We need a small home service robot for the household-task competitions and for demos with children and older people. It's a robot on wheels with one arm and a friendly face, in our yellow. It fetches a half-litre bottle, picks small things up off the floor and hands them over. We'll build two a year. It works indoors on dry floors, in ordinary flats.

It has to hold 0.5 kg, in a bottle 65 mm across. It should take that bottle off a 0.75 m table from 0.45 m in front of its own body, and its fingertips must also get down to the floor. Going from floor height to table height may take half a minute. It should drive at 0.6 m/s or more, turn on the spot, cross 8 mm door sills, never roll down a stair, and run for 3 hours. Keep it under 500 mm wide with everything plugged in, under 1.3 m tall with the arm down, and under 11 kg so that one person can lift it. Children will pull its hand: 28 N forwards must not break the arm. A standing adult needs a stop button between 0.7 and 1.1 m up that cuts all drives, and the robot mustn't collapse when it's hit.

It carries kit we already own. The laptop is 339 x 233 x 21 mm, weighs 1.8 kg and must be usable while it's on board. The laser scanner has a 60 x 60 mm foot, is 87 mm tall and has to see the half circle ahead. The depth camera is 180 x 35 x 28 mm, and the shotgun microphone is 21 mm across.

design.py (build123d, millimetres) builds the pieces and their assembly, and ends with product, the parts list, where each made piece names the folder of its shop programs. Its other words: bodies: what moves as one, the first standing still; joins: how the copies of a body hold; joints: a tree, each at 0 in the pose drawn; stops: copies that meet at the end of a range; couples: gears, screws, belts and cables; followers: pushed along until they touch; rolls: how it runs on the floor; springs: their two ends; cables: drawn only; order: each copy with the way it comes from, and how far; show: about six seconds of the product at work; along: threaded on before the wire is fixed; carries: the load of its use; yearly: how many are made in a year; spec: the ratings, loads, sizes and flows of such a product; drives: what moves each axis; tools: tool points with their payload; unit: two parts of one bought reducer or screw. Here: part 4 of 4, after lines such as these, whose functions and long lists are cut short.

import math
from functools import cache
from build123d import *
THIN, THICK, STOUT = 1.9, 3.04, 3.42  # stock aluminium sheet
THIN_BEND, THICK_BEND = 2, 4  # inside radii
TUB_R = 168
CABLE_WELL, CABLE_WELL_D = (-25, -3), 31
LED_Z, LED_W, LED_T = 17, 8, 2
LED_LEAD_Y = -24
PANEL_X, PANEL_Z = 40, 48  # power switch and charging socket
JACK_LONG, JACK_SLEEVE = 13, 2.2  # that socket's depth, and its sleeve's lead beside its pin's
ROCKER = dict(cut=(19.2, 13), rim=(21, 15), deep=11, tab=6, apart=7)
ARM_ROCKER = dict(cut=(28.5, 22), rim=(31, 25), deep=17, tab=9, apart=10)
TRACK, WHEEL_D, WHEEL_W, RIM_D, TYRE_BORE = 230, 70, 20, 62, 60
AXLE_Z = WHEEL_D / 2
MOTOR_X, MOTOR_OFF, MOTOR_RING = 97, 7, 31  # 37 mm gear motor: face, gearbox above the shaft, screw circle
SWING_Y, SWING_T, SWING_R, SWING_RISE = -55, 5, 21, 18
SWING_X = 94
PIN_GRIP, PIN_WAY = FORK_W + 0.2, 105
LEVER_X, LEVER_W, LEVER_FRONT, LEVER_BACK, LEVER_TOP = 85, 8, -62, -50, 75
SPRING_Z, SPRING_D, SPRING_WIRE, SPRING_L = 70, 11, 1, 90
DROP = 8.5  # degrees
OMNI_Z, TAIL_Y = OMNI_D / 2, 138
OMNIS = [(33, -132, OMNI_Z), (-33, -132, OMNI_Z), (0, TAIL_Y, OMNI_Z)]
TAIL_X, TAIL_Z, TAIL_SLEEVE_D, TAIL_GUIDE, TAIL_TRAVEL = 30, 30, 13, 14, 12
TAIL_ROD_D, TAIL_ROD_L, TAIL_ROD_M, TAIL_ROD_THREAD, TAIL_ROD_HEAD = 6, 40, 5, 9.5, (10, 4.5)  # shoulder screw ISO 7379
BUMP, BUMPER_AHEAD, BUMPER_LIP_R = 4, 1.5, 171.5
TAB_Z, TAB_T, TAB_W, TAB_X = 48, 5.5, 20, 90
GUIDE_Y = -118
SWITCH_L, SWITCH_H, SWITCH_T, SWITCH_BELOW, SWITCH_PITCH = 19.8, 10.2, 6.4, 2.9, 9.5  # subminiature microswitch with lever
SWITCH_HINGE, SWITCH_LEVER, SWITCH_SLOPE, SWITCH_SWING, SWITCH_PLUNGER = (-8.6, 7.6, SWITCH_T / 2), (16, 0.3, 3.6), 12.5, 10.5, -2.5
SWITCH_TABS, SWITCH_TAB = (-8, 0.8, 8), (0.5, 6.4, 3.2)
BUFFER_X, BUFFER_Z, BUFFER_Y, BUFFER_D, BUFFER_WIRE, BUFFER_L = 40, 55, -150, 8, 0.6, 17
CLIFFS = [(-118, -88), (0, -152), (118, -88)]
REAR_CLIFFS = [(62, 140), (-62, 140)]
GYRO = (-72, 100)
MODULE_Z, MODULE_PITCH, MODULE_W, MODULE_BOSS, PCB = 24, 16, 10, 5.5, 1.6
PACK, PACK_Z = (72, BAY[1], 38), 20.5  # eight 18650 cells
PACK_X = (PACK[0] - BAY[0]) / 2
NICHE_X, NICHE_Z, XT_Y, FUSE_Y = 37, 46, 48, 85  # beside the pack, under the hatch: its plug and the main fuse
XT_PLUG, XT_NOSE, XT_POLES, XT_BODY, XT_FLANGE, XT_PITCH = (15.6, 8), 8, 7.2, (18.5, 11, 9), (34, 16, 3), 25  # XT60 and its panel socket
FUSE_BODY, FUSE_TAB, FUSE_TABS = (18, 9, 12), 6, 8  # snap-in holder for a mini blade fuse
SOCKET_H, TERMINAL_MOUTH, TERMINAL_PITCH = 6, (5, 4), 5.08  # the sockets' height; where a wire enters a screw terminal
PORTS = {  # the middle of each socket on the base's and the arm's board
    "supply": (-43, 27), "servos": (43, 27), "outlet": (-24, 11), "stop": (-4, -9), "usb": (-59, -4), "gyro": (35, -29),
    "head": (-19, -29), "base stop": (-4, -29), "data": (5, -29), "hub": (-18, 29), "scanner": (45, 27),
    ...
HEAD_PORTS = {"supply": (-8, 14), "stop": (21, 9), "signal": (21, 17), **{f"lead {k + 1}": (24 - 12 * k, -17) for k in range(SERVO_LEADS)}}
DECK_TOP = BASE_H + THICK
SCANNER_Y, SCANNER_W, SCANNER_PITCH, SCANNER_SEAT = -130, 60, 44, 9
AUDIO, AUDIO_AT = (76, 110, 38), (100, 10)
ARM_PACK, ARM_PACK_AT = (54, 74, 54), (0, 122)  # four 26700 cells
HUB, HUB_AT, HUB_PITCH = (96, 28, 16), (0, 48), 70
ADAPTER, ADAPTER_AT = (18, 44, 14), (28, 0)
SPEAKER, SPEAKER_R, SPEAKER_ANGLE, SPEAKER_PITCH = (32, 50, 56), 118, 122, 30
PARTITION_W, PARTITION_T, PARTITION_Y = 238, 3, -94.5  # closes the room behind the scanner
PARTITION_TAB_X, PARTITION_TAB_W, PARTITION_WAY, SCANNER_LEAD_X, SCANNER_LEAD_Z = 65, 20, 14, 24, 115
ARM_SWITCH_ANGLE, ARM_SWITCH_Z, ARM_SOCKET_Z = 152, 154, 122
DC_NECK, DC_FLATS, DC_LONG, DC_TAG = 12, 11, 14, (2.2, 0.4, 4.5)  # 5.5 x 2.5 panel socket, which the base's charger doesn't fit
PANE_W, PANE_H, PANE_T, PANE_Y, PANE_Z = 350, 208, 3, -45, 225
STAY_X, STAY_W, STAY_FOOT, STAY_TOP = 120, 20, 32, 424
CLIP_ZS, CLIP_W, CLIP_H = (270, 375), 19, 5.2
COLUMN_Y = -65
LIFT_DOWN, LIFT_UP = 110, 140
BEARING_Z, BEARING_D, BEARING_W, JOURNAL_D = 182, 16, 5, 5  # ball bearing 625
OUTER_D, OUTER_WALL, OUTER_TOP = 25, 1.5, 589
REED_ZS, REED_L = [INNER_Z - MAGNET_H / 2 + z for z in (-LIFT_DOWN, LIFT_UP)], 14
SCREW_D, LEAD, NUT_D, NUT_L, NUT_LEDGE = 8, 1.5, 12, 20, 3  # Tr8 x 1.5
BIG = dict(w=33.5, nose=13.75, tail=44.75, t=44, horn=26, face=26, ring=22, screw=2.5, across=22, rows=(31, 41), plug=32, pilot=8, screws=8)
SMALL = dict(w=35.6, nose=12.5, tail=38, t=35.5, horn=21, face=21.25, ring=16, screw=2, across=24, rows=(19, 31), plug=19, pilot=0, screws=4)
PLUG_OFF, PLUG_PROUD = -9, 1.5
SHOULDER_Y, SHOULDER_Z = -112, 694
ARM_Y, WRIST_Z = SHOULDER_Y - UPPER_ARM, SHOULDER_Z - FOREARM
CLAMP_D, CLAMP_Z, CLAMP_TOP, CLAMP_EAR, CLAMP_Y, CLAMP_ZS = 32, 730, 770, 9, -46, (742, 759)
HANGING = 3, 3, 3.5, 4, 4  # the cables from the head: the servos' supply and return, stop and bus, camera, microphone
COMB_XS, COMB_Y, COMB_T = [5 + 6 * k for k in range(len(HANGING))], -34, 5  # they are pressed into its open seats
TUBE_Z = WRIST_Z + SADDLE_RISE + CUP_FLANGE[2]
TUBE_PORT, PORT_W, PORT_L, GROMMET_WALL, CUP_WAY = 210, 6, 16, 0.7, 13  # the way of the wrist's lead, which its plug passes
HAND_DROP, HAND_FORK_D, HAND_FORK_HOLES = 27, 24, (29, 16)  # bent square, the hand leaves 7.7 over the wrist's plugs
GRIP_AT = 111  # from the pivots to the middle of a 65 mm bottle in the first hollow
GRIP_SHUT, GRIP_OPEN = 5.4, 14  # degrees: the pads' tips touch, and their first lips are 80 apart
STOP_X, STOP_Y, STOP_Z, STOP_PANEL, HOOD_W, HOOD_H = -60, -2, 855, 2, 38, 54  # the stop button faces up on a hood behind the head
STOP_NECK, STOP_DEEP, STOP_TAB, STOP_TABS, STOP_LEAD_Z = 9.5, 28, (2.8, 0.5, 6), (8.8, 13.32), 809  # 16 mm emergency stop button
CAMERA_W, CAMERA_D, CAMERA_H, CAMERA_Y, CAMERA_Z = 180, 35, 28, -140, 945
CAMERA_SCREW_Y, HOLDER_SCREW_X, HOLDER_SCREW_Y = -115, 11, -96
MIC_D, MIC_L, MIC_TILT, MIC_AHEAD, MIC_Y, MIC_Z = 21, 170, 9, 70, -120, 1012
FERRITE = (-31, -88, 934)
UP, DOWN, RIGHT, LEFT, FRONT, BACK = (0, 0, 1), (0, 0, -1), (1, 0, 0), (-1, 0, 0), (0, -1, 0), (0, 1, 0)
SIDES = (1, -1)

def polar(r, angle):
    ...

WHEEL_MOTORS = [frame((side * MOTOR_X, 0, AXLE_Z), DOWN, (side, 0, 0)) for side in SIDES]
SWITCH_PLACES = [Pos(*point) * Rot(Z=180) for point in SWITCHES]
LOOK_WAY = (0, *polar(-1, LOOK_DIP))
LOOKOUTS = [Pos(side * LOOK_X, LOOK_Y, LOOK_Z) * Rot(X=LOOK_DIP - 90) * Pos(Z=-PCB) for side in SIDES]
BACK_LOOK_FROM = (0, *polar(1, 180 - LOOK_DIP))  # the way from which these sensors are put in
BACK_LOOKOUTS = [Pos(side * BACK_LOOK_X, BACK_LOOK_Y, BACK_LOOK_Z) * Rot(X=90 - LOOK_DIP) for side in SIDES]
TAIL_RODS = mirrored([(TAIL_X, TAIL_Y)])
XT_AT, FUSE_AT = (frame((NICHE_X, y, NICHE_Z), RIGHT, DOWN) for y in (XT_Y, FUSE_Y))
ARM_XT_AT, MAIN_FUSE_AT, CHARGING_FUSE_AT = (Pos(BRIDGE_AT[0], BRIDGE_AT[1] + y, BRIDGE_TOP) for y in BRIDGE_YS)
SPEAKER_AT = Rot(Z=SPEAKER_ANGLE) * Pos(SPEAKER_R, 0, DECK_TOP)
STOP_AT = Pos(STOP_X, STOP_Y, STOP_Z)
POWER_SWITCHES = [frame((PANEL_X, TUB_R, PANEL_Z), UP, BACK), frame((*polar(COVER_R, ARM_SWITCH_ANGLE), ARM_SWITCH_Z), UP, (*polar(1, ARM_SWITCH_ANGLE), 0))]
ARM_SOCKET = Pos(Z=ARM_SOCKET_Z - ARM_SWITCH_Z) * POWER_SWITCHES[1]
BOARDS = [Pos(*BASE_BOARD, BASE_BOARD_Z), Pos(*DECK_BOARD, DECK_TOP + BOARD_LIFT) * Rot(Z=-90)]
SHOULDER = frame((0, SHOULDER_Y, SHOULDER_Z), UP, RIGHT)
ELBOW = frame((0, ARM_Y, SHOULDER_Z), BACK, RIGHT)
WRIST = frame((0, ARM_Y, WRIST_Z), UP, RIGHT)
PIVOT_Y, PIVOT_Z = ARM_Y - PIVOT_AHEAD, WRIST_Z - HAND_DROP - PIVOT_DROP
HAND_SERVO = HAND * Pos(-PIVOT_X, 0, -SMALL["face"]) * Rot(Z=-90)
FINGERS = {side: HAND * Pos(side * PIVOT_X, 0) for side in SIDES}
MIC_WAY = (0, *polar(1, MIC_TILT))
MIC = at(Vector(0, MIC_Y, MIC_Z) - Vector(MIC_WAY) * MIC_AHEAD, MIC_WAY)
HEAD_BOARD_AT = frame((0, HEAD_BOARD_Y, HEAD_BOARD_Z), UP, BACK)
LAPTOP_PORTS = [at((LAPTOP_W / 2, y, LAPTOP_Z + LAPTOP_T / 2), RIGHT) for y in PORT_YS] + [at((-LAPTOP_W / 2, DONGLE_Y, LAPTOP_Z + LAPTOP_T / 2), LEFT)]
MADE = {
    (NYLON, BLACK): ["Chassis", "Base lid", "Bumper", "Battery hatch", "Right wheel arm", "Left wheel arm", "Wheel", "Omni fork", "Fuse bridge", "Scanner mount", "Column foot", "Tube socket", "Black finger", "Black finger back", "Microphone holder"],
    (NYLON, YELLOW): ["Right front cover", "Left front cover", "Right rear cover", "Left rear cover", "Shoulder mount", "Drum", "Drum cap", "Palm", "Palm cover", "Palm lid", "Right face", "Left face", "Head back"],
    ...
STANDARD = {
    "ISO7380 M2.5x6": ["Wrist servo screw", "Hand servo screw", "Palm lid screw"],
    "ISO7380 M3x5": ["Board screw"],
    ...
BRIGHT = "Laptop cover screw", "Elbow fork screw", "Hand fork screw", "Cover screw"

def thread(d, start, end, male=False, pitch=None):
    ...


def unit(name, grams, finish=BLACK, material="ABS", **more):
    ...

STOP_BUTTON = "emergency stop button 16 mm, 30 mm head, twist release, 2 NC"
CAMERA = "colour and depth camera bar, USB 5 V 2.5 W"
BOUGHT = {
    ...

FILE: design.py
    "Audio interface": unit("USB audio interface with phantom power, 5 V 2 W", 350, "dark grey paint", "aluminium"),
    **{name: unit("hook-and-loop strap 20 wide", grams, "black fabric", "fabric") for name, grams in (("Audio strap", 4), ("Battery strap", 3), ("Laptop strap", 10))},
    "Stop button": unit(STOP_BUTTON, 5, material="PA6", threads=[thread(16, (0, 0, -STOP_NECK), (0, 0, -0.5), True, 1)]),
    "Stop button head": unit(STOP_BUTTON, 6, "red plastic", "PA6"),
    "Stop button nut": unit(STOP_BUTTON, 1.5, "grey plastic", "PA6", threads=[thread(16, (0, 0, -5.9), (0, 0, -STOP_PANEL), pitch=1)]),
    "Stop button contacts": unit(STOP_BUTTON, 5, "grey plastic", "PA6"),
    "Grommet": unit("soft rubber grommet, oval, slit, for a 16 x 6 slot in 1.5 mm wall", 0.2, "black rubber", "rubber"),
    "Cable clip": unit("self-adhesive cable clip, open at one side, 19 x 4", 1, material="PA6"),
    "Laptop cushion": unit("self-adhesive rubber foot 20 x 10", 3, "black rubber", "rubber"),
    "Laptop": unit("laptop 14 inch with its own battery", 1800),
    "USB plug": unit("USB-A plug, moulded", 6, material="PVC"),
    "Camera": unit(CAMERA, 195, threads=[thread(6.35, (0, CAMERA_SCREW_Y - CAMERA_Y, 0), (0, CAMERA_SCREW_Y - CAMERA_Y, 7), pitch=1.27)]),
    "Camera lens": unit(CAMERA, 0.5, "dark grey plastic", "glass"),
    "Camera screw": unit("button head screw 1/4-20 x 5/16", 3, "steel", "steel", threads=[thread(6.35, (0, 0, 0), (0, 0, -7.9), True, 1.27)]),
    "Ferrite": unit("ferrite bead for a 4 mm cable", 12),
    "Microphone": unit("shotgun microphone 21 mm with XLR plug", 150, "#202022 paint", "aluminium"),
}


def each(name, first, last=None):
    """The copies 1 to first, or first to last."""
    return [f"{name}-{k}" for k in (range(1, first + 1) if last is None else range(first, last + 1))]


def one(*names, number=1):
    return [f"{name}-{number}" for name in names]


def joined(how, copies, other):
    return [[copy, other, how] for copy in copies]


def put(way, travel, *copies):
    return {"put": [name for some in copies for name in ([some] if isinstance(some, str) else some)], "from": list(way), "travel": travel}


def group(name, first, *steps):
    return {"group": name, "steps": [{"put": first}, *steps]}


def from_both_sides(name, count):
    return [put(RIGHT, 30, each(name, count // 2)), put(LEFT, 30, each(name, count // 2 + 1, count))]


def hinge(name, base, moves, point, axis, span=None, **more):
    return {"name": name, "type": "hinge", "on": base, "moves": moves, "at": list(point), "axis": list(axis), **({"range": list(span)} if span else {}), **more}


def slide(name, base, moves, point, axis, span, **more):
    return {**hinge(name, base, moves, point, axis, span, **more), "type": "slide"}


def wheel_module(hand, k):
    out = (SIDES[k - 1], 0, 0)
    return [
        group(f"{hand} wheel", [f"Wheel-{k}"], put(out, 25, f"Tyre-{k}")),
        group(f"{hand} wheel module", [f"{hand.title()} wheel arm-1"],
              put((-out[0], 0, 0), 30, one("Wheel motor", "Wheel motor shaft", number=k)),
              put(out, 15, each("Wheel motor screw", 3 * k - 2, 3 * k)),
              put(out, 20, f"Wheel hub-{k}"),
              put(DOWN, 20, f"Wheel set screw-{k}"),
              put(out, 25, f"@{hand} wheel"),
              put(out, 20, each("Wheel screw", 4 * k - 3, 4 * k))),
        put(UP, 90, f"@{hand} wheel module"),
        put((-out[0], 0, 0), 42, f"Axle pin-{k}"),
    ]


def front_cover(hand, k):
    """Its floor sensor and the driver come in through the scanner's slot."""
    return [
        group(f"{hand} cover", [f"{hand.title()} front cover-1"], put(LOOK_WAY, 45, f"Floor sensor-{k}"), put(LOOK_WAY, 45, each("Sensor screw", 11 + 2 * k, 12 + 2 * k))),
        {"put": [f"@{hand} cover"], "path": [[0, 0, 4], [0, -200, 0]]},
    ]


def in_place(how, *copies):
    return {"put": list(copies), "in_place": how}


ORDER = [
    {"put": ["Chassis-1"]},
    put(UP, 15, each("Pillar insert", 6), each("Board insert", 4), each("Bumper insert", 2), each("Fork insert", 2)),
    put(DOWN, 15, each("Hatch insert", 2)),
    *[put(DOWN, 50, one("Omni wheel", "Omni wheel rollers", number=k)) for k in (1, 2)],
    put(RIGHT, PIN_WAY, "Axle pin-3"),
    put(LEFT, PIN_WAY, "Axle pin-4"),
    *wheel_module("right", 1),
    *wheel_module("left", 2),
    put(UP, 70, each("E-clip", 4)),
    put(UP, 70, each("Cliff sensor", 3), each("Floor sensor", 3, 4), "Gyro-1", "Base board-1"),
    put(UP, 70, each("Sensor screw", 12), each("Board screw", 4)),
    *[put(UP, 40, one("Microswitch", "Microswitch lever", "Microswitch tabs", number=k)) for k in range(1, 6)],
    put(UP, 40, each("Switch screw", 10)),
    put(UP, 20, each("Wheel spring", 2)),
    put(FRONT, 30, each("Bumper spring", 2)),
    put(FRONT, 80, "Bumper-1"),
    put(UP, 40, each("Bumper screw", 2)),
    put(BACK, 25, "Power switch-1", "Charging socket-1"),
    {"put": ["Socket nut-1"], "path": [[0, -14, 0], [0, 0, 45]]},
    group("rear wheel", ["Omni fork-1"], put(DOWN, 50, one("Omni wheel", "Omni wheel rollers", number=3)), put(LEFT, 60, "Axle pin-5"), put(DOWN, 15, "E-clip-5")),
    put(UP, 85, "@rear wheel"),
    put(UP, 40, each("Fork spring", 2)),
    put(UP, 60, each("Fork screw", 2)),
    put(DOWN, 55, "Battery socket-1", "Fuse holder-1"),  # all leads in the tub are wired before the lid goes on
    put(DOWN, 45, each("Battery socket screw", 2)),
    put(UP, 30, "Base lid-1"),
    put(UP, 20, each("Deck standoff", 6)),
    put(DOWN, 50, "Base battery-1"),
    put(DOWN, 40, "Battery plug-1"),
    put(DOWN, 15, "Battery hatch-1"),
    put(DOWN, 15, each("Hatch screw", 2)),
    in_place("wound", "LED strip-1"),
    group("lift drive", ["Column foot-1"],
          put(UP, 15, each("Foot insert", 4)),
          put(DOWN, 80, "Lift motor-1", "Lift motor shaft-1"),
          put(UP, 50, each("Lift motor screw", 4)),
          put(UP, 45, "Coupling-1"),
          put(RIGHT, 25, "Coupling set screw-1")),
    group("fuses", ["Fuse bridge-1"], put(UP, 25, "Battery socket-2", "Arm fuse holder-1", "Charging fuse holder-1"), put(UP, 15, each("Battery socket screw", 3, 4))),
    group("deck", ["Deck-1"],
          put(UP, 20, "Scanner mount-1", "USB hub-1", "Speaker-1", "Servo adapter-1", "Audio interface-1", "Arm battery-1", each("Post", 4), each("Board standoff", 4)),
          put(UP, 20, "Scanner-1", "Scanner cap-1"),
          put(DOWN, 20, each("Scanner screw", 4), each("Unit screw", 4), each("Post screw", 4), each("Standoff nut", 4)),
          in_place("tied", "Audio strap-1", "Battery strap-1"),
          put(UP, 20, "Arm board-1", "@fuses"),
          put(UP, 20, each("Board screw", 5, 8), each("Bridge screw", 2)),
          put(UP, 110, "@lift drive"),
          put(UP, 20, each("Foot screw", 4))),
    put(UP, 20, "@deck"),
    put(UP, 20, each("Deck screw", 6)),
    put(UP, 110, "Partition-1"),
    put(UP, 20, "Shelf-1"),
    put(UP, 20, each("Post screw", 5, 8), each("Cover stay", 2)),
    put(UP, 20, each("Stay screw", 4)),
    group("socket", ["Column socket-1"], put(UP, 45, "Bearing outer ring-1", "Bearing inner ring-1"), put(UP, 40, "Tube plug-1")),
    put(UP, 30, "@socket"),
    group("screw", ["Lead screw-1", "Lead nut-1"],
          put(UP, 220, "Piston-1"),
          put(UP, 220, "Magnet-1"),
          put(UP, 15, "Screw guide-1"),
          put(UP, 20, "Guide screw-1"),
          put(UP, 180, "Inner tube-1"),
          *from_both_sides("Nut set screw", 2)),
    put(UP, 60, "@screw"),
    put(RIGHT, 25, "Coupling set screw-2"),
    put(UP, 20, each("Socket screw", 4)),  # once the coupling has centred the socket on the motor
    group("outer tube", ["Outer tube-1"], put(UP, 45, "Collar-1"), *[{"put": [f"Key-{k}"], "path": [[0, 6 * side, 0], [0, 0, 45]]} for k, side in zip((1, 2), SIDES)]),
    put(UP, 590, "@outer tube"),
    put(RIGHT, 15, "Plug screw-1"),
    put(FRONT, 15, "Plug screw-2"),
    put(BACK, 15, each("Reed switch", 2)),
    *front_cover("right", 1),
    *front_cover("left", 2),
    put(UP, 30, each("Cover screw", 4)),
    group("right rear cover", ["Right rear cover-1"], put(BACK_LOOK_FROM, 25, "Floor sensor-5"), put(BACK_LOOK_FROM, 25, each("Sensor screw", 17, 18))),
    put((*polar(1, 45), 0), 180, "@right rear cover"),
    group("switch", ["Left rear cover-1"], put((*polar(1, ARM_SWITCH_ANGLE), 0), 30, "Arm switch-1", "Arm charging socket-1"), put((*polar(-1, ARM_SWITCH_ANGLE), 0), 25, "Arm socket nut-1"),
          put(BACK_LOOK_FROM, 25, "Floor sensor-6"), put(BACK_LOOK_FROM, 25, each("Sensor screw", 19, 20))),
    put(LEFT, 180, "@switch"),
    put(UP, 20, each("Cover screw", 5, 8)),
    put(UP, 80, "Battery plug-2"),
    put(UP, 220, "Laptop cover-1"),
    put(FRONT, 15, each("Laptop cover screw", 4)),
    put(BACK, 10, each("Cable clip", 2), each("Laptop cushion", 2)),
    put(UP, 30, "Laptop-1"),
    in_place("tied", "Laptop strap-1"),
    put(RIGHT, 15, each("USB plug", 3)),
    put(LEFT, 15, "USB plug-4"),
    group("white finger", ["White finger-1"], put(BACK, 15, "White finger back-1"), put(FRONT, 25, each("Finger screw", 4, 6)), put(RIGHT, 10, "Finger pad-2")),
    group("black finger", ["Black finger-1"], put(BACK, 15, "Black finger back-1"), put(FRONT, 25, each("Finger screw", 3)), put(LEFT, 10, "Finger pad-1")),
    group("hand", ["Palm-1"],
          put(UP, 10, each("Palm insert", 4)),
          put(BACK, 50, one("Small servo", "Small servo plugs", "Small servo horn", number=2)),
          put(FRONT, 25, each("Hand servo screw", 4), "Finger pin-1"),
          put(BACK, 10, "Palm lid-1"),
          put(BACK, 15, each("Palm lid screw", 2)),
          put(FRONT, 30, "@white finger"),
          put(FRONT, 25, each("Finger horn screw", 4)),
          put(FRONT, 30, "@black finger"),
          put(FRONT, 25, "Palm cover-1"),
          put(UP, 15, each("Palm cover screw", 2), "Hand fork-1"),
          put(UP, 40, each("Hand fork screw", 4))),
    group("upper socket", ["Tube socket-1"], put(UP, 10, each("Flange insert", 4)), put(LEFT, 10, "Pinch insert-1"), put(UP, 10, "Elbow fork-1"), put(UP, 55, each("Elbow flange screw", 4))),
    group("forearm", ["Tube socket-2"],
          put(DOWN, 10, each("Flange insert", 5, 8)),
          put(LEFT, 10, "Pinch insert-2"),
          put(DOWN, 10, "Wrist saddle-1"),
          put(DOWN, 35, each("Wrist flange screw", 4)),
          put(UP, 35, "Forearm tube-1"),  # the wrist's lead is threaded now, with its plug on, while the way is open
          put(DOWN, 35, one("Small servo", "Small servo plugs", "Small servo horn", "Small servo idler")),
          *from_both_sides("Wrist servo screw", 8),
          put(UP, 35, "@upper socket"),
          put(FRONT, 35, each("Cross bolt", 2)),
          put(BACK, 15, each("Cross nut", 2), "Grommet-1"),
          put(LEFT, 20, "Pinch screw-1", "Pinch set screw-1"),
          put(DOWN, 35, "@hand"),
          *from_both_sides("Wrist horn screw", 8)),
    group("shoulder", ["Shoulder mount-1"],
          put(FRONT, 15, each("Mast insert", 2)),
          put(FRONT, 50, one("Large servo", "Large servo plugs", "Large servo horn", "Large servo idler")),
          *from_both_sides("Shoulder servo screw", 6)),
    put(UP, 45, "@shoulder"),
    put(RIGHT, 35, each("Clamp screw", 2)),
    put(LEFT, 20, each("Clamp nut", 2)),
    group("elbow", one("Large servo", "Large servo plugs", "Large servo horn", "Large servo idler", number=2), put(RIGHT, 80, "Drum-1"), put(LEFT, 30, "Drum cap-1"), put(RIGHT, 20, "Arm plate-1"), put(RIGHT, 25, each("Elbow servo screw", 4))),
    put(RIGHT, 80, "@elbow"),
    put(LEFT, 20, "Arm plate-2"),
    put(LEFT, 25, each("Elbow servo screw", 5, 8)),
    *from_both_sides("Shoulder horn screw", 16),
    *from_both_sides("Elbow hub", 2),
    *from_both_sides("Elbow horn screw", 8),
    put(DOWN, 50, "@forearm"),
    *from_both_sides("Elbow fork screw", 8),
    put(FRONT, 25, "Mast-1"),
    put(FRONT, 15, each("Mast screw", 2)),
    group("face", ["Right face-1"], put(LEFT, 15, "Left face-1"), put(FRONT, 10, each("Eye", 2), "Mouth-1"), put(FRONT, 10, each("Highlight", 4))),
    put(FRONT, 70, "@face"),
    put(BACK, 30, each("Face screw", 4)),
    put(BACK, 20, "Head board-1"),
    put(BACK, 20, each("Head board screw", 4)),
    group("stop", ["Head back-1"], put(UP, 30, "Stop button-1", "Stop button head-1"), put(DOWN, 60, "Stop button nut-1"), put(DOWN, 60, "Stop button contacts-1")),
    put(BACK, 90, "@stop"),
    put(BACK, 65, each("Head screw", 4)),
    group("sensors", ["Camera bracket-1"],
          put(UP, 10, "Camera-1", each("Camera lens", 3)),
          put(DOWN, 30, "Camera screw-1"),
          put(UP, 35, "Microphone holder-1"),
          put(DOWN, 30, each("Holder screw", 2)),
          put(MIC_WAY, 100, "Microphone-1"),
          put(RIGHT, 30, "Microphone screw-1"),
          put(LEFT, 10, "Microphone nut-1")),
    put(UP, 30, "@sensors"),
    put(FRONT, 15, each("Bracket screw", 3)),
    put(BACK, 20, each("Bracket nut", 3)),
    in_place("threaded", "Ferrite-1"),
]

DARK, RED, GREY = "black rubber", "red plastic", "grey plastic"
WIRE_D, WIRE_PITCH = 1.4, 1.5  # 0.33 mm2, which the servos' plugs take


def cable(d, *way, finish=DARK, bend=0):
    """A cable along a polygon with rounded corners. A body's name stands before the points that it carries."""
    body, points, through = "base", [], []
    for step in way:
        if isinstance(step, str):
            body = step
        else:
            points.append((body, Vector(step)))
    legs = [b - a for (_, a), (_, b) in zip(points, points[1:])]
    need = [0, *(max(bend, 3.3 * d) * math.tan(math.radians(a.get_angle(b) / 2)) for a, b in zip(legs, legs[1:])), 0]
    fit = [min(1, leg.length / max(before + after, 1)) for leg, before, after in zip(legs, need, need[1:])]
    reach = [n * min(fit[max(k - 1, 0):k + 1]) for k, n in enumerate(need)]
    for k, leg in enumerate(legs):
        (first, start), (second, end), along = points[k], points[k + 1], leg.normalized()
        ends = [(first, start + along * reach[k]), (second, end - along * reach[k + 1])]
        for name, point in ends:
            if through and (point - Vector(through[-1][1])).length < 1:
                through.pop()
            through.append([name, [round(v, 2) for v in point], [round(v, 4) for v in along]])
    return {"d": d, "finish": finish, "through": through}


def beside(points, across):
    """At each corner of a way, the step from one wire of a flat lead to the next."""
    ways = [(b - a).normalized() for a, b in zip(points, points[1:])]
    across = Vector(across) * WIRE_PITCH
    steps = [across]
    for before, after in zip(ways, ways[1:]):
        mitre = (before + after).normalized()
        steps.append(across - before * (across.dot(mitre) / before.dot(mitre)))
        across = across - mitre * 2 * across.dot(mitre)
    return [*steps, across]


def wires(first, last, *way, colours=(RED, "brown plastic", DARK), bend=0):
    """A servo's lead. Its three wires lie in a row along first at its start and along last at its end; it twists in its longest leg."""
    points = [Vector(step) for step in way if not isinstance(step, str)]
    k = max(range(1, len(points)), key=lambda i: (points[i] - points[i - 1]).length)
    ahead, behind = beside(points, first), beside(points[::-1], last)[::-1]
    steps = ahead[:k] + [step * math.copysign(1, ahead[k].dot(behind[k])) for step in behind[k:]]
    leads = []
    for pin, colour in zip((-1, 0, 1), colours):
        lane = [point + step * pin for point, step in zip(points, steps)]
        leads.append(cable(WIRE_D, *[step if isinstance(step, str) else lane.pop(0) for step in way], finish=colour, bend=bend))
    return leads


def spot(place, *point):
    return (place * Pos(*point)).position


def level(point, z):
    return point[0], point[1], z


def port(board, name, z):
    """Down from the height z into a socket of the base's (1) or the arm's (2) board."""
    end = tuple(spot(BOARDS[board - 1], *PORTS[name], PCB + SOCKET_H))
    return level(end, z), end


def terminal(board, name, side, z):
    """Down from the height z beside a board, and into one pole of a screw terminal."""
    end, corner = lead(BOARDS[board - 1], (PORTS[name][0] + side * TERMINAL_PITCH / 2, PORTS[name][1] + TERMINAL_MOUTH[0], PCB + TERMINAL_MOUTH[1]), BACK, 11)
    return level(tuple(corner), z), corner, end


def usb(board, z):
    """Out of a controller's USB socket, and up to the height z."""
    end, corner = lead(BOARDS[board - 1], (*PORTS["usb"], PCB + 6), LEFT, 14)
    return end, corner, level(tuple(corner), z)


def hub_port(k, z):
    end = HUB_AT[0] + 14 * (k - 4), HUB_AT[1], DECK_TOP + HUB[2]
    return level(end, z), end


def lead(place, point, way, length):
    """Straight out of a unit."""
    return spot(place, *point), spot(place, *(Vector(point) + Vector(way) * length))


def bus(place, servo, side):
    """Out of a servo's plug, as far as a wire needs to turn."""
    return lead(place, (side * (servo["w"] / 2 + PLUG_PROUD), servo["plug"], PLUG_OFF), (side, 0, 0), 5)


def head_port(name, length):
    return lead(HEAD_BOARD_AT, (*HEAD_PORTS[name], PCB + SOCKET_H), UP, length)


def to_head(k, x, y):
    """Up through the neck's opening at x, y to a servo lead's socket on the head board."""
    end, corner = head_port(f"lead {k}", 12)
    return (x, y, 742), (x, y, 776), level(tuple(corner), 800), corner, end


def head_terminal(side):
    x, y = HEAD_PORTS["supply"]
    return lead(HEAD_BOARD_AT, (x + side * TERMINAL_PITCH / 2, y + TERMINAL_MOUTH[0], PCB + TERMINAL_MOUTH[1]), BACK, 12)


def nape(k, z):
    """Down from the height z inside the head, and out over the clamp to a seat of the comb."""
    return (COMB_XS[k], -68, z), (COMB_XS[k], -68, CLAMP_TOP + 9), (COMB_XS[k], COMB_Y, CLAMP_TOP + 9)


def pack_lead(side, z):
    end, corner = lead(XT_AT, (side * XT_POLES / 2, 0, XT_FLANGE[2] + XT_NOSE), UP, NICHE_Z - XT_FLANGE[2] - XT_NOSE - z)
    return end, corner, (NICHE_X, 72, z), (PACK_X + PACK[0] / 2, 72, z)


def arm_pack_lead(side, z):
    x, y = ARM_PACK_AT[0] + 10, ARM_PACK_AT[1] + 22 + 4 * side
    return *rising((x, y, ARM_PACK_TOP), z), *rising(tuple(spot(ARM_XT_AT, side * XT_POLES / 2, 0, XT_FLANGE[2] + XT_NOSE)), z)[::-1]


def cup_lead(side, z, place=XT_AT):
    return rising(tuple(spot(place, side * XT_POLES / 2, 0, -XT_BODY[2] - 4)), z)


def fuse_lead(side, z, place=FUSE_AT):
    return rising(tuple(spot(place, side * FUSE_TABS / 2, 0, -FUSE_BODY[2] - FUSE_TAB)), z)


def switch_lead(k):
    return lead(SWITCH_PLACES[k - 1], (SWITCH_TABS[1], -SWITCH_BELOW - SWITCH_TAB[1], SWITCH_T / 2), FRONT, 12.5)


def rocker_lead(k, side):
    size = (ROCKER, ARM_ROCKER)[k - 1]
    return lead(POWER_SWITCHES[k - 1], (side * size["apart"] / 2, 0, -size["deep"] - size["tab"]), DOWN, 12)


def jack_lead(off):
    """Out of the back of the base's charging socket, off its axis."""
    return (-PANEL_X - off, TUB_R - JACK_LONG, PANEL_Z), (-PANEL_X - off, 135, PANEL_Z)


def charging_lead(side):
    return lead(ARM_SOCKET, (0, 4 * side, -DC_LONG - DC_TAG[2]), DOWN, 12)


def lookout_lead(k, off=0):
    """From a floor sensor in the front cover, through its notch in the partition."""
    end, corner = lead(LOOKOUTS[k - 1], (off, 0, PCB + 4), UP, 12)
    return end, corner, (end.X, PARTITION_Y + 16, corner.Z)


def back_lead(k, off):
    """From a floor sensor in a rear cover, off its middle."""
    return lead(BACK_LOOKOUTS[k - 1], (off, 0, PCB + 4), UP, 12)


def well(x, y, top, bottom):
    """Down through the cable well, off its middle."""
    return (WELL_X + x, WELL_Y + y, top), (WELL_X + x, WELL_Y + y, bottom)


def laptop_lead(k, length):
    return lead(LAPTOP_PORTS[k - 1], (0, 0, 30), UP, length)


def rising(point, z):
    return point, level(point, z)

def hanging(k, *swing):
    """From the comb on the torso in a free loop behind the laptop cover, over the clips and down through the shelf."""
    seat, off = (COMB_XS[k], COMB_Y), 4.5 * (k - 2)
    clip = sum(HANGING[:k]) + (HANGING[k] - sum(HANGING)) / 2 + 0.2 * (k - 2) - STAY_X, PANE_Y + PANE_T + THICK + CLIP_H - 2.1
    return (level(seat, CLAMP_Z + 22), level(seat, CLAMP_Z - 30), *[(x, GAP_Y, z) for x, z in swing], "base", (-72 - off, GAP_Y, 285 + off), (-72 - off, GAP_Y, 412 - off),
            level(clip, 412 - off), level(clip, 246), (off - 90, GAP_Y, 218), (off - 90, GAP_Y, 172 + off))


GAP_Y, SENSOR_TOP, ARM_PACK_TOP = -35, MODULE_Z + PCB + 4, DECK_TOP + ARM_PACK[2]
WELL_X, WELL_Y = CABLE_WELL
ADAPTER_TOP, PORT_Z, SADDLE_GAP_Z = DECK_TOP + ADAPTER[2], TUBE_Z + TUBE_PORT, WRIST_Z + SMALL["tail"] + THIN_BEND / 2
SHOULDER_OFF, WRIST_OFF = (servo["w"] / 2 + PLUG_PROUD + 5 for servo in (BIG, SMALL))  # from the axis to the wires that pass the plugs
SHOULDER_PLUG_Z, ELBOW_PLUG_Y, WRIST_PLUG_Z, BRIM_Z = SHOULDER_Z + BIG["plug"], ARM_Y + BIG["plug"], WRIST_Z + SMALL["plug"], WRIST_Z - HAND_DROP
HAND_PLUG = spot(HAND_SERVO, -SMALL["w"] / 2 - PLUG_PROUD, SMALL["plug"], PLUG_OFF)
CABLES = [
    # in the base: from the pack through its plug, the fuse and the switch to the board; the charging socket's pin goes to the fuse, its sleeve to the pack's minus
    cable(2.5, *pack_lead(1, 26.5), finish=RED),
    cable(2.5, *pack_lead(-1, 23.5)),
    cable(2.5, *cup_lead(1, 73), *fuse_lead(-1, 73)[::-1], finish=RED),
    cable(2.5, *fuse_lead(1, 73), (PANEL_X + 7, 118, 73), (PANEL_X + 8, 139, PANEL_Z), rocker_lead(1, -1)[0], finish=RED),
    cable(2.5, rocker_lead(1, 1)[0], (PANEL_X + 2, 139, PANEL_Z), (PANEL_X, 118, 66), (0, 20, 68), (-8, -15, 56), *terminal(1, "supply", 1, 56), finish=RED),
    cable(2.5, *cup_lead(-1, 72), (-42, 20, 72), *terminal(1, "supply", -1, 72)),
    cable(2, *jack_lead(0), (-PANEL_X, 116, 76), *fuse_lead(1, 76)[::-1], finish=RED),
    cable(2, *jack_lead(JACK_SLEEVE), (-PANEL_X - JACK_SLEEVE, 112, 76), *cup_lead(-1, 76)[::-1]),
    cable(3.5, "right wheel arm", *lead(WHEEL_MOTORS[0], (0, -MOTOR_OFF - 11, -62.5), DOWN, 20), "base", (14, -32, 62), *port(1, "motor 1", 62), finish=GREY),
    cable(3.5, "left wheel arm", *lead(WHEEL_MOTORS[1], (0, -MOTOR_OFF - 11, -62.5), DOWN, 20), "base", (-14, -40, 58), *port(1, "motor 2", 58), finish=GREY),
    cable(3.2, *switch_lead(1), *port(1, "switch 1", 51)),
    cable(3.2, *switch_lead(2), *port(1, "switch 2", 51)),
    cable(3.2, *switch_lead(3), (40, -70, 55), (14, -72, 55), *port(1, "switch 5", 55)),
    cable(3.2, *switch_lead(4), (66, -18, 68), *port(1, "switch 4", 68)),
    cable(3.2, *switch_lead(5), (-62, -20, 64), *port(1, "switch 3", 64)),
    cable(3.2, *rising((*CLIFFS[0], SENSOR_TOP), 56), (-100, -78, 56), (-60, -78, 56), *port(1, "cliff 1", 56), finish=GREY),
    cable(3.2, *rising((*CLIFFS[1], SENSOR_TOP), 41), (0, -126, 41), (15.5, -120, 41), (15.5, -100, 46), *port(1, "cliff 2", 46), finish=GREY),
    cable(3.2, *rising((*CLIFFS[2], SENSOR_TOP), 56), (100, -78, 56), (60, -78, 56), *port(1, "cliff 3", 56), finish=GREY),
    cable(3.5, *rising((*GYRO, SENSOR_TOP), 76), (-55, 25, 76), (10, -40, 76), *port(1, "gyro", 76), finish=GREY),
    cable(3.5, (math.sqrt(TUB_R**2 - LED_LEAD_Y**2), LED_LEAD_Y, LED_Z + LED_W / 2), (145, LED_LEAD_Y, LED_Z + LED_W / 2), (132, -40, 48), (122, -74, 60), (76, -75, 60), (50, -60, 52), *port(1, "outlet", 52), finish=GREY),
    cable(3.5, *rising((*REAR_CLIFFS[0], SENSOR_TOP), 72), (56, 20, 72), *port(1, "floor 4", 72), finish=GREY),
    cable(3.5, *rising((*REAR_CLIFFS[1], SENSOR_TOP), 66), (-8, 60, 65), (4, 8, 64), (26, -22, 72), *port(1, "floor 3", 72), finish=GREY),
    # from the base to the deck
    cable(3.5, *lookout_lead(1), (62, -52, 158), *well(8, -2, 154, 72), (8, -26, 72), *port(1, "floor 2", 72), finish=GREY),
    cable(3.5, *lookout_lead(2, 2), (-58, -62, 165), *well(1, -10, 150, 72), *port(1, "floor 1", 72), finish=GREY),
    # the same bus goes on from that sensor to the two in the rear covers
    cable(3.5, *lookout_lead(2, -2), (-92, -66, 189), (-62, -45, 189), (-62, 110, 189), *back_lead(2, -2)[::-1], finish=GREY),
    cable(3.5, *back_lead(2, 2), *back_lead(1, -2)[::-1], finish=GREY),
    cable(3.5, (-SCANNER_LEAD_X, SCANNER_Y + SCANNER_W / 2, SCANNER_LEAD_Z), (-SCANNER_LEAD_X, -80, SCANNER_LEAD_Z), (-10, -40, 132), *well(2, 0, 132, 46), (10, -22, 46), *port(1, "scanner", 46)),
    cable(3.2, *hub_port(4, 128)[::-1], *well(-2, 8, 128, 60), (-8, 2, 60), *port(1, "hub", 60)),
    cable(4, *usb(1, 66), *well(-3, -5, 134, 68)[::-1], *hub_port(3, 134)),
    cable(3.5, *port(2, "base stop", 146)[::-1], *well(6, 6, 146, 66), (4, -20, 66), *port(1, "stop", 66), finish=GREY),
    # on the deck: from the arm pack through its plug, the main fuse and the switch to the board, and through the second fuse to the charging socket
    cable(3.5, *arm_pack_lead(1, 168), finish=RED),
    cable(3.5, *arm_pack_lead(-1, 162)),
    cable(3.5, *cup_lead(1, 102, ARM_XT_AT), *fuse_lead(1, 102, MAIN_FUSE_AT)[::-1], finish=RED),
    cable(3.5, *fuse_lead(-1, 102, MAIN_FUSE_AT), (48, 92, 102), (48, 72, 102), (42, 72, 160), (-100, 58, 160), *rocker_lead(2, 1)[::-1], finish=RED),
    cable(3.5, *rocker_lead(2, -1), *terminal(2, "supply", 1, 140), finish=RED),
    cable(3.5, *cup_lead(-1, 106, ARM_XT_AT), (43.5, 112, 106), (43.5, 90, 109), (43.5, 71, 109), (34, 69, 129), (34, 77, 154), (-30, 70, 154), *terminal(2, "supply", -1, 150)),
    cable(2, *fuse_lead(-1, 106, MAIN_FUSE_AT), *fuse_lead(-1, 106, CHARGING_FUSE_AT)[::-1], finish=RED),
    cable(2, *fuse_lead(1, 106, CHARGING_FUSE_AT), (64, 70, 106), (58, 69, 142), (-40, 66, 142), (-100, 62, 142), *charging_lead(1)[::-1], finish=RED),
    cable(2, *cup_lead(-1, 113, ARM_XT_AT), (46, 114, 116), (46, 92, 120), (52, 66, 120), (52, 66, 147), (-40, 70, 146), (-100, 68, 146), *charging_lead(-1)[::-1]),
    cable(4, *usb(2, 135), *hub_port(1, 135)),
    cable(3.5, (0, COLUMN_Y + 9.9, 103), (0, -34, 103), (-40, -32, 126), *port(2, "motor 1", 126), finish=GREY),
    cable(3.2, *port(2, "data", 152)[::-1], *rising((ADAPTER_AT[0], -14, ADAPTER_TOP), 152)[::-1], finish=GREY),
    cable(4, *rising((ADAPTER_AT[0], 14, ADAPTER_TOP), 135), *hub_port(6, 135)),
    cable(3.5, *lead(SPEAKER_AT, (-SPEAKER[0] / 2, -10, 36), LEFT, 14), *hub_port(2, 129)),
    cable(3.2, (0, COLUMN_Y + OUTER_D / 2 + 5, 222), (0, -33, 222), (-38, -33, 212), (-38, -33, 180), *port(2, "switch 1", 180)),
    cable(3.2, (0, COLUMN_Y + OUTER_D / 2 + 2.5, REED_ZS[1] - REED_L / 2), (0, -50, 457), (0, -40, 440), (0, -40, 250), (-43, -40, 225), (-43, -40, 184), *port(2, "switch 2", 184)),
    # from the laptop, over the rim of the rear cover
    cable(4, *laptop_lead(1, 14), (214, 62, 125), (212, 18, 112), (186, -8, 170), (170, -16, 189), (140, -25, 189), (45, -70, 150), (SCANNER_LEAD_X, -84, SCANNER_LEAD_Z), (SCANNER_LEAD_X, SCANNER_Y + SCANNER_W / 2, SCANNER_LEAD_Z), finish="#8f96a8 plastic", bend=30),
    cable(4, *laptop_lead(2, 22), (220, 104, 160), (185, 92, 162), (160, 82, 189), (128, 78, 189), (100, 92, 150), (100, 92, 112), (100, AUDIO_AT[1] + AUDIO[1] / 2, 112), bend=30),
    cable(4, *laptop_lead(3, 14), (243, 125, 178), (207, 55, 125), (212, 30, 48), (203, -4, 58), (181, -36, 160), (178, -36, 189), (130, -20, 189), *hub_port(7, 170), bend=25),
    # from the head: the servos' supply and return, the stop button's two pairs with the bus, the camera, the microphone
    *[cable(HANGING[k], "torso", *head_terminal(side), *nape(k, head_terminal(side)[1].Z), *hanging(k, (4 * k - 7, 640), (4 * k - 7, 440), (8 + 5 * k, 272 + 4 * k)), *terminal(2, "servos", -side, 135), bend=20)
      for k, side in enumerate(SIDES)],
    cable(HANGING[2], "torso", *head_port("signal", 34), *nape(2, 820), *hanging(2, (4, 640), (4, 440), (20, 280)), *port(2, "head", 160), bend=20),
    cable(HANGING[3], "torso", (FERRITE[0], CAMERA_Y + CAMERA_D, CAMERA_Z + CAMERA_H / 2), *[level(FERRITE, z) for z in (CAMERA_Z + CAMERA_H / 2, CAMERA_Z, 923, 909)], (-24, COMB_Y, 909), (20, COMB_Y + 6, 790),
          *hanging(3, (11, 585), (48, 285)), (-30, 10, 172), *hub_port(5, 172), bend=40),
    cable(HANGING[4], "torso", *lead(MIC, (0, 0, MIC_L + 42), UP, 30), (6, 45, 950), (COMB_XS[4], COMB_Y, 820),
          *hanging(4, (15, 570), (42, 490), (80, 290)), (30, -28, 181), (80, -72, 165), (80, -72, 112), (80, AUDIO_AT[1] - AUDIO[1] / 2, 112), bend=40),
    cable(3.5, "torso", *rising(tuple(spot(STOP_AT, 0, STOP_TABS[1] / 2, -STOP_DEEP - STOP_TAB[2])), STOP_LEAD_Z), (STOP_X, -74, STOP_LEAD_Z), *head_port("stop", 22)[::-1], finish=GREY),
    # from the head board to both plugs of the elbow, and to both of the shoulder; they pass its axis, where its swing asks no slack
    *[wire for k, side in ((1, 1), (2, -1)) for wire in wires(
        BACK, RIGHT, "upper arm", *bus(ELBOW, BIG, -side), (-36, ELBOW_PLUG_Y, SHOULDER_Z + side * SHOULDER_OFF), (-36, ELBOW_PLUG_Y, SHOULDER_Z + 3 * side), (-36, SHOULDER_Y - 18, SHOULDER_Z + 3 * side),
        "torso", (-37, SHOULDER_Y + 18, SHOULDER_Z + 3 * side), (-37, -75 - 3 * side, 716), *to_head(k, -27 - 3 * side, -75 - 3 * side), colours=3 * [DARK], bend=10)],
    *wires(UP, RIGHT, "torso", *bus(SHOULDER, BIG, 1), (-19, -81, SHOULDER_PLUG_Z), *to_head(3, -19, -81)[1:], colours=3 * [DARK]),
    *wires(UP, RIGHT, "torso", *bus(SHOULDER, BIG, -1), (14, SHOULDER_Y - SHOULDER_OFF, SHOULDER_PLUG_Z), (14, SHOULDER_Y - SHOULDER_OFF, SHOULDER_Z - 19), (14, SHOULDER_Y + SHOULDER_OFF, SHOULDER_Z - 19),
           (14, SHOULDER_Y + SHOULDER_OFF, 712), *to_head(4, 20, -81), colours=3 * [DARK]),
    # from the wrist up the forearm tube, in a loop behind the elbow, and to the head board
    *wires(UP, RIGHT, "forearm", *bus(WRIST, SMALL, -1), (3, ARM_Y - WRIST_OFF, WRIST_PLUG_Z - 3.5), (14, ARM_Y - WRIST_OFF, WRIST_PLUG_Z + 3), (3.8, ARM_Y - WRIST_OFF, SADDLE_GAP_Z - 8), (3.8, ARM_Y - WRIST_OFF, SADDLE_GAP_Z),
           (3.8, ARM_Y, SADDLE_GAP_Z), (3.8, ARM_Y, 450), (0, ARM_Y, 459), (0, ARM_Y, PORT_Z), (0, ARM_Y + 14, PORT_Z), (0, ARM_Y + 14, 530), (0, ARM_Y + 38, 530),
           "upper arm", (30, ARM_Y + 48, SHOULDER_Z - 45), (37, ARM_Y + 52, SHOULDER_Z), (37, SHOULDER_Y - 18, SHOULDER_Z), "torso", (37, SHOULDER_Y + 18, SHOULDER_Z), (37, -76, 716), *to_head(5, 29, -76)),
    # from the wrist in a loop at its side to the hand
    *wires(UP, RIGHT, "forearm", *bus(WRIST, SMALL, 1), (46, ARM_Y + WRIST_OFF, WRIST_PLUG_Z), "hand", (46, ARM_Y + 36, BRIM_Z + 1.2), (HAND_PLUG.X, ARM_Y + 36, BRIM_Z + 1.2),
           level(tuple(HAND_PLUG), BRIM_Z + 1.2), HAND_PLUG, colours=3 * [DARK], bend=18),
]

OMNI_NAMES = "right front omni wheel", "left front omni wheel", "rear omni wheel"
LEVERS = dict(zip(("left bump switch", "middle bump switch", "right bump switch", "right drop switch", "left drop switch"), each("Microswitch lever", 5)))

product = {
    "name": "Home service robot",
    "yearly": 2,
    "pieces": {
        **{name: {"folder": name.lower().replace(" ", "_"), "material": material, "finish": finish} for (material, finish), names in MADE.items() for name in names},
        **{name: {"bought": size, **({"finish": "stainless steel"} if name in BRIGHT else {})} for size, names in STANDARD.items() for name in names},
        **BOUGHT,
    },
    "bodies": {
        "base": ["Chassis-1"],
        "bumper": ["Bumper-1"],
        "omni fork": ["Omni fork-1", "Axle pin-5", "E-clip-5"],
        "stop button": ["Stop button head-1"],
        **{name: [lever] for name, lever in LEVERS.items()},
        **{name: one("Omni wheel", "Omni wheel rollers", number=k) for k, name in enumerate(OMNI_NAMES, 1)},
        "right wheel arm": ["Right wheel arm-1", "Wheel motor-1", *each("Wheel motor screw", 3)],
        "left wheel arm": ["Left wheel arm-1", "Wheel motor-2", *each("Wheel motor screw", 4, 6)],
        "right wheel": [*one("Wheel", "Tyre", "Wheel motor shaft", "Wheel hub", "Wheel set screw"), *each("Wheel screw", 4)],
        "left wheel": [*one("Wheel", "Tyre", "Wheel motor shaft", "Wheel hub", "Wheel set screw", number=2), *each("Wheel screw", 5, 8)],
        "lift screw": [*one("Lead screw", "Lift motor shaft", "Coupling", "Bearing inner ring", "Screw guide", "Guide screw"), *each("Coupling set screw", 2)],
        "torso": [*one("Inner tube", "Piston", "Lead nut", "Magnet", "Shoulder mount", "Large servo", "Large servo plugs", "Mast", "Right face", "Left face", "Head back", "Mouth"),
                  *one("Camera bracket", "Camera", "Camera screw", "Ferrite", "Microphone holder", "Microphone", "Microphone screw", "Microphone nut"),
                  *one("Head board", "Stop button", "Stop button nut", "Stop button contacts"), *each("Head board screw", 4),
                  *each("Nut set screw", 2), *each("Clamp screw", 2), *each("Clamp nut", 2), *each("Shoulder servo screw", 6), *each("Mast insert", 2), *each("Mast screw", 2),
                  *each("Camera lens", 3), *each("Face screw", 4), *each("Head screw", 4), *each("Eye", 2), *each("Highlight", 4), *each("Bracket screw", 3), *each("Bracket nut", 3), *each("Holder screw", 2)],
        "upper arm": [*one("Large servo horn", "Large servo idler", "Drum", "Drum cap"), *one("Large servo", "Large servo plugs", number=2), *each("Arm plate", 2), *each("Shoulder horn screw", 16), *each("Elbow servo screw", 8)],
        "forearm": [*one("Large servo horn", "Large servo idler", number=2), *one("Elbow fork", "Forearm tube", "Grommet", "Wrist saddle", "Small servo", "Small servo plugs", "Pinch screw", "Pinch set screw"),
                    *each("Elbow hub", 2), *each("Elbow horn screw", 8), *each("Elbow fork screw", 8), *each("Tube socket", 2), *each("Flange insert", 8), *each("Elbow flange screw", 4), *each("Wrist flange screw", 4),
                    *each("Pinch insert", 2), *each("Cross bolt", 2), *each("Cross nut", 2), *each("Wrist servo screw", 8)],
        "hand": [*one("Small servo horn", "Small servo idler", "Hand fork", "Palm", "Palm lid", "Palm cover", "Finger pin"), *one("Small servo", "Small servo plugs", number=2),
                 *each("Wrist horn screw", 8), *each("Palm insert", 4), *each("Hand fork screw", 4), *each("Hand servo screw", 4), *each("Palm lid screw", 2), *each("Palm cover screw", 2)],
        "white finger": ["White finger-1", "White finger back-1", "Small servo horn-2", "Finger pad-2", *each("Finger horn screw", 4), *each("Finger screw", 4, 6)],
        "black finger": ["Black finger-1", "Black finger back-1", "Finger pad-1", *each("Finger screw", 3)],
    },
    "joins": [
        # The inserts are knurled and melted in
        *joined("press", [*each("Pillar insert", 6), *each("Board insert", 4), *each("Bumper insert", 2), *each("Fork insert", 2), *each("Hatch insert", 2)], "Chassis-1"),
        *joined("press", each("Foot insert", 4), "Column foot-1"),
        *joined("press", each("Mast insert", 2), "Shoulder mount-1"),
        *joined("press", each("Palm insert", 4), "Palm-1"),
        *joined("press", [*each("Flange insert", 4), "Pinch insert-1"], "Tube socket-1"),
        *joined("press", [*each("Flange insert", 5, 8), "Pinch insert-2"], "Tube socket-2"),
        *joined("press", each("USB plug", 4), "Laptop-1"),  # held by the sockets' springs
        *[[f"Battery plug-{k}", f"Battery socket-{k}", "press"] for k in (1, 2)],  # held by its sprung contacts
        *[[f"Tyre-{k}", f"Wheel-{k}", "press"] for k in (1, 2)],  # the tyre is stretched over the rim
        ["Collar-1", "Outer tube-1", "press"],
        *joined("glue", each("Key", 2), "Outer tube-1"),  # retaining compound takes up their play, and cures with the greased inner tube between them
        ["Shoulder mount-1", "Inner tube-1", "clamp"],
        ["Microphone holder-1", "Microphone-1", "clamp"],
        ["Grommet-1", "Forearm tube-1", "snap"],
        ["Power switch-1", "Chassis-1", "snap"],
        ["Fuse holder-1", "Chassis-1", "snap"],
        *joined("snap", one("Arm fuse holder", "Charging fuse holder"), "Fuse bridge-1"),
        ["Arm switch-1", "Left rear cover-1", "snap"],
        *joined("glue", each("Camera lens", 3), "Camera-1"),  # by the camera's maker
        # Clips, cushions, LED strip, adapter and reed switches stick by adhesive tape
        *joined("glue", each("Cable clip", 2), "Cover stay-2"),
        *[[f"Laptop cushion-{k}", f"Cover stay-{k}", "glue"] for k in (1, 2)],
        ["LED strip-1", "Chassis-1", "glue"],
        ["Servo adapter-1", "Deck-1", "glue"],
        *joined("glue", each("Reed switch", 2), "Outer tube-1"),
        # The straps close by hook and loop, and open by hand
        *joined("tie", ["Audio interface-1", "Deck-1"], "Audio strap-1"),
        *joined("tie", ["Arm battery-1", "Deck-1"], "Battery strap-1"),
        *joined("tie", ["Laptop-1", "Shelf-1"], "Laptop strap-1"),
        *joined("glue", ["Left face-1", "Eye-1", "Mouth-1", *each("Highlight", 2)], "Right face-1"),
        *joined("glue", ["Eye-2", "Mouth-1", *each("Highlight", 3, 4)], "Left face-1"),
        ["Finger pad-1", "Black finger-1", "glue"],
        ["Finger pad-2", "White finger-1", "glue"],
    ],
    "joints": [
        *[hinge(f"{hand} wheel drop", "base", f"{hand} wheel arm", (side * SWING_X, SWING_Y, AXLE_Z), LEFT, (0, DROP), lifted=True) for hand, side in zip(("right", "left"), SIDES)],
        *[hinge(f"{hand} wheel", f"{hand} wheel arm", f"{hand} wheel", (side * TRACK / 2, 0, AXLE_Z), RIGHT) for hand, side in zip(("right", "left"), SIDES)],
        slide("omni fork", "base", "omni fork", (0, TAIL_Y, TAIL_Z), UP, (0, TAIL_TRAVEL)),
        *[hinge(name, carrier, name, point, RIGHT) for name, carrier, point in zip(OMNI_NAMES, ("base", "base", "omni fork"), OMNIS)],
        slide("bumper", "base", "bumper", (0, GUIDE_Y, TAB_Z), BACK, (0, BUMP)),  # a knock at one side also skews it about the other screw
        *[hinge(name, "base", name, (place * Pos(*SWITCH_HINGE)).position, DOWN, (0, SWITCH_SWING)) for name, place in zip(LEVERS, SWITCH_PLACES)],
        slide("stop button", "torso", "stop button", STOP_AT.position, DOWN, (0, 4), holds_by=["Stop button head-1", "Stop button-1"]),  # a twist lets it out again
        slide("lift", "base", "torso", (0, COLUMN_Y, OUTER_TOP), UP, (-LIFT_DOWN, LIFT_UP)),
        hinge("lift screw", "base", "lift screw", (0, COLUMN_Y, BEARING_Z), UP),
        hinge("shoulder", "torso", "upper arm", SHOULDER.position, LEFT, (-90, 40)),
        hinge("elbow", "upper arm", "forearm", ELBOW.position, LEFT, (-10, 180)),
        hinge("wrist", "forearm", "hand", WRIST.position, LEFT, (-90, 90)),
        hinge("grip", "hand", "white finger", FINGERS[-1].position, BACK, (-GRIP_SHUT, GRIP_OPEN)),
        hinge("second finger", "hand", "black finger", FINGERS[1].position, BACK, (-GRIP_OPEN, GRIP_SHUT)),
    ],
    "stops": [
        *[{"joint": f"{hand} wheel drop", "at": end, "between": [f"{hand.title()} wheel arm-1", "Chassis-1"]} for hand in ("right", "left") for end in (0, DROP)],
        {"joint": "omni fork", "at": 0, "between": ["Omni fork-1", "Chassis-1"]},
        {"joint": "omni fork", "at": TAIL_TRAVEL, "between": ["Omni fork-1", "Fork screw-1"]},
        {"joint": "bumper", "at": 0, "between": ["Bumper-1", "Bumper screw-1"]},
        {"joint": "bumper", "at": BUMP, "between": ["Bumper-1", "Chassis-1"]},
        {"joint": "lift", "at": -LIFT_DOWN, "between": ["Piston-1", "Tube plug-1"]},
        {"joint": "lift", "at": LIFT_UP, "between": ["Piston-1", "Screw guide-1"]},
    ],
    "couples": [
        {"follows": "lift screw", "drive": "lift", "ratio": -360 / LEAD, "between": ["Lead screw-1", "Lead nut-1"], "unit": True},
        {"follows": "second finger", "drive": "grip", "ratio": -1, "between": ["Black finger-1", "White finger-1"]},
    ],
    "springs": [
        *[{"copy": f"Wheel spring-{k}", "from": [f"{hand} wheel arm", [side * LEVER_X, LEVER_BACK, SPRING_Z]], "to": ["base", [side * LEVER_X, LEVER_BACK + SPRING_L, SPRING_Z]]} for k, hand, side in zip((1, 2), ("right", "left"), SIDES)],
        *[{"copy": f"Fork spring-{k}", "from": ["omni fork", [x, y, TAIL_Z + TAIL_GUIDE]], "to": ["base", [x, y, TAIL_Z + TAIL_ROD_L]]} for k, (x, y) in enumerate(TAIL_RODS, 1)],
        *[{"copy": f"Bumper spring-{k}", "from": ["base", [side * BUFFER_X, BUFFER_Y, BUFFER_Z]], "to": ["bumper", [side * BUFFER_X, BUFFER_Y - BUFFER_L, BUFFER_Z]]} for k, side in zip((1, 2), SIDES)],
    ],
    "followers": [{"joint": name, "between": [lever, cam], "toward": -1} for (name, lever), cam in zip(LEVERS.items(), 3 * ["Bumper-1"] + one("Right wheel arm", "Left wheel arm"))],
    "rolls": {"along": list(FRONT), "wheels": [["right wheel", "Tyre-1"], ["left wheel", "Tyre-2"], *map(list, zip(OMNI_NAMES, each("Omni wheel rollers", 3)))]},
    "drives": [
        *[{"joint": f"{hand} wheel", "by": one("Wheel motor", "Wheel motor shaft", number=k), "rated": 0.18, "peak": 0.65, "speed": 1150} for k, hand in ((1, "right"), (2, "left"))],
        {"joint": "lift", "by": ["Lift motor-1", "Lift motor shaft-1"], "rated": 85, "peak": 250, "speed": 10},  # the screw locks itself
        {"joint": "shoulder", "by": ["Large servo-1", "Large servo horn-1"], "rated": 5.3, "peak": 10.6, "speed": 60},  # the payload asks 1.4 as it is carried, 3.7 as it is handed over, and just under the rating at full reach
        {"joint": "elbow", "by": ["Large servo-2", "Large servo horn-2"], "rated": 5.3, "peak": 10.6, "speed": 60},
        {"joint": "wrist", "by": ["Small servo-1", "Small servo horn-1"], "rated": 1.2, "peak": 2.5, "speed": 90},
        {"joint": "grip", "by": ["Small servo-2", "Small servo horn-2"], "rated": 1.2, "peak": 2.5, "speed": 20},  # 5.4 and 11 N in the pads' first hollow
    ],
    "tools": [{"on": "Palm-1", "at": [0, PIVOT_Y, PIVOT_Z - GRIP_AT], "payload_kg": 0.5}],
    # Rails. Base pack 14.8 V, 99 Wh: XT60 plug, 7.5 A fuse under the hatch, then its 2.1 charging socket and the power switch. On the base board, with a 1.5 A fuse each: the LED strip (0.3 A), the scanner's 12 V converter (0.65 A) and the hub's 5 V converter (0.5 A);
    # also the 5 V regulator (0.1 A) and, behind the relay, both wheel drivers (2.1 A each). It gives 5.8 A at most, and 29 W on average, which lasts 3.4 h.
    # Arm pack 12.8 V, 51 Wh, 20 A: XT60 plug and 15 A fuse on the bridge beside it, then a 3 A fuse to its 2.5 charging socket (2 A charger), and the arm switch (20 A). On the arm board: the 5 V regulator and, behind the 16 A relay, the lift driver (2.1 A) and the servos.
    # It gives 7 A with the payload at full reach and the lift running, 13.8 A if all five motors stall, and 12 W as the payload is carried, which lasts 4.2 h.
    # The servos' 5 A (11.6 A at stall) go up on two 1.5 mm2 wires to the head board, and from there on five leads with a 3 A fuse each: one to each of the two plugs of shoulder and elbow (2.2 A a plug at stall), one to wrist and hand (2.8 A).
    # Hub, 5 V 1.3 A from the base board: both boards' controllers, camera, servo adapter, speaker. Laptop's own pack, 5 V over USB: scanner data, audio interface (which feeds the microphone).
    # Wheel and lift motors: a DRV8871 each, and their encoders on the same six-core lead. Servos: own driver and encoder; their data line runs from the adapter over the arm board and the head board.
    # Bump and drop switches and cliff sensors: inputs of the base board; floor sensors and gyro: its I2C bus. Reed switches: inputs of the arm board.
    # Each of the stop button's two closed contacts holds one board's relay in, so that it cuts wheels, lift and arm while the laptop stays on; both pairs run down in the six-core cable from the head board.
    # No holding brakes: the lift's screw locks itself. As a relay drops, its back contact shorts its motors' rail through 0.22 ohm: the wheels brake, and the arm sinks at about its driven speed.
    "cables": CABLES,
    "order": ORDER,
    "show": [
        {"light": True, "move": {"roll": 250, "elbow": 25, "grip": GRIP_OPEN}, "seconds": 1.2},
        {"move": {"lift": -90, "shoulder": -15, "elbow": 30, "wrist": -10}, "seconds": 1.2},
        {"move": {"grip": 7.5}, "seconds": 0.4},
        {"move": {"lift": 120, "shoulder": -75, "elbow": 75, "wrist": 90}, "seconds": 1.3},
        {"move": {"roll": 450}, "seconds": 0.8},
        {"move": {"shoulder": 15, "elbow": 15, "wrist": 60}, "seconds": 1.5},
        {"move": {"grip": GRIP_OPEN}, "seconds": 0.4},
    ],
    "carries": [{"on": ["White finger-1", "Black finger-1"], "newtons": 5}],
    "spec": {"grams": 9450, "volts": 14.8, "run_hours": 3, "loads": [{"on": "Palm-1", "newtons": 28, "way": list(FRONT)}]},
}
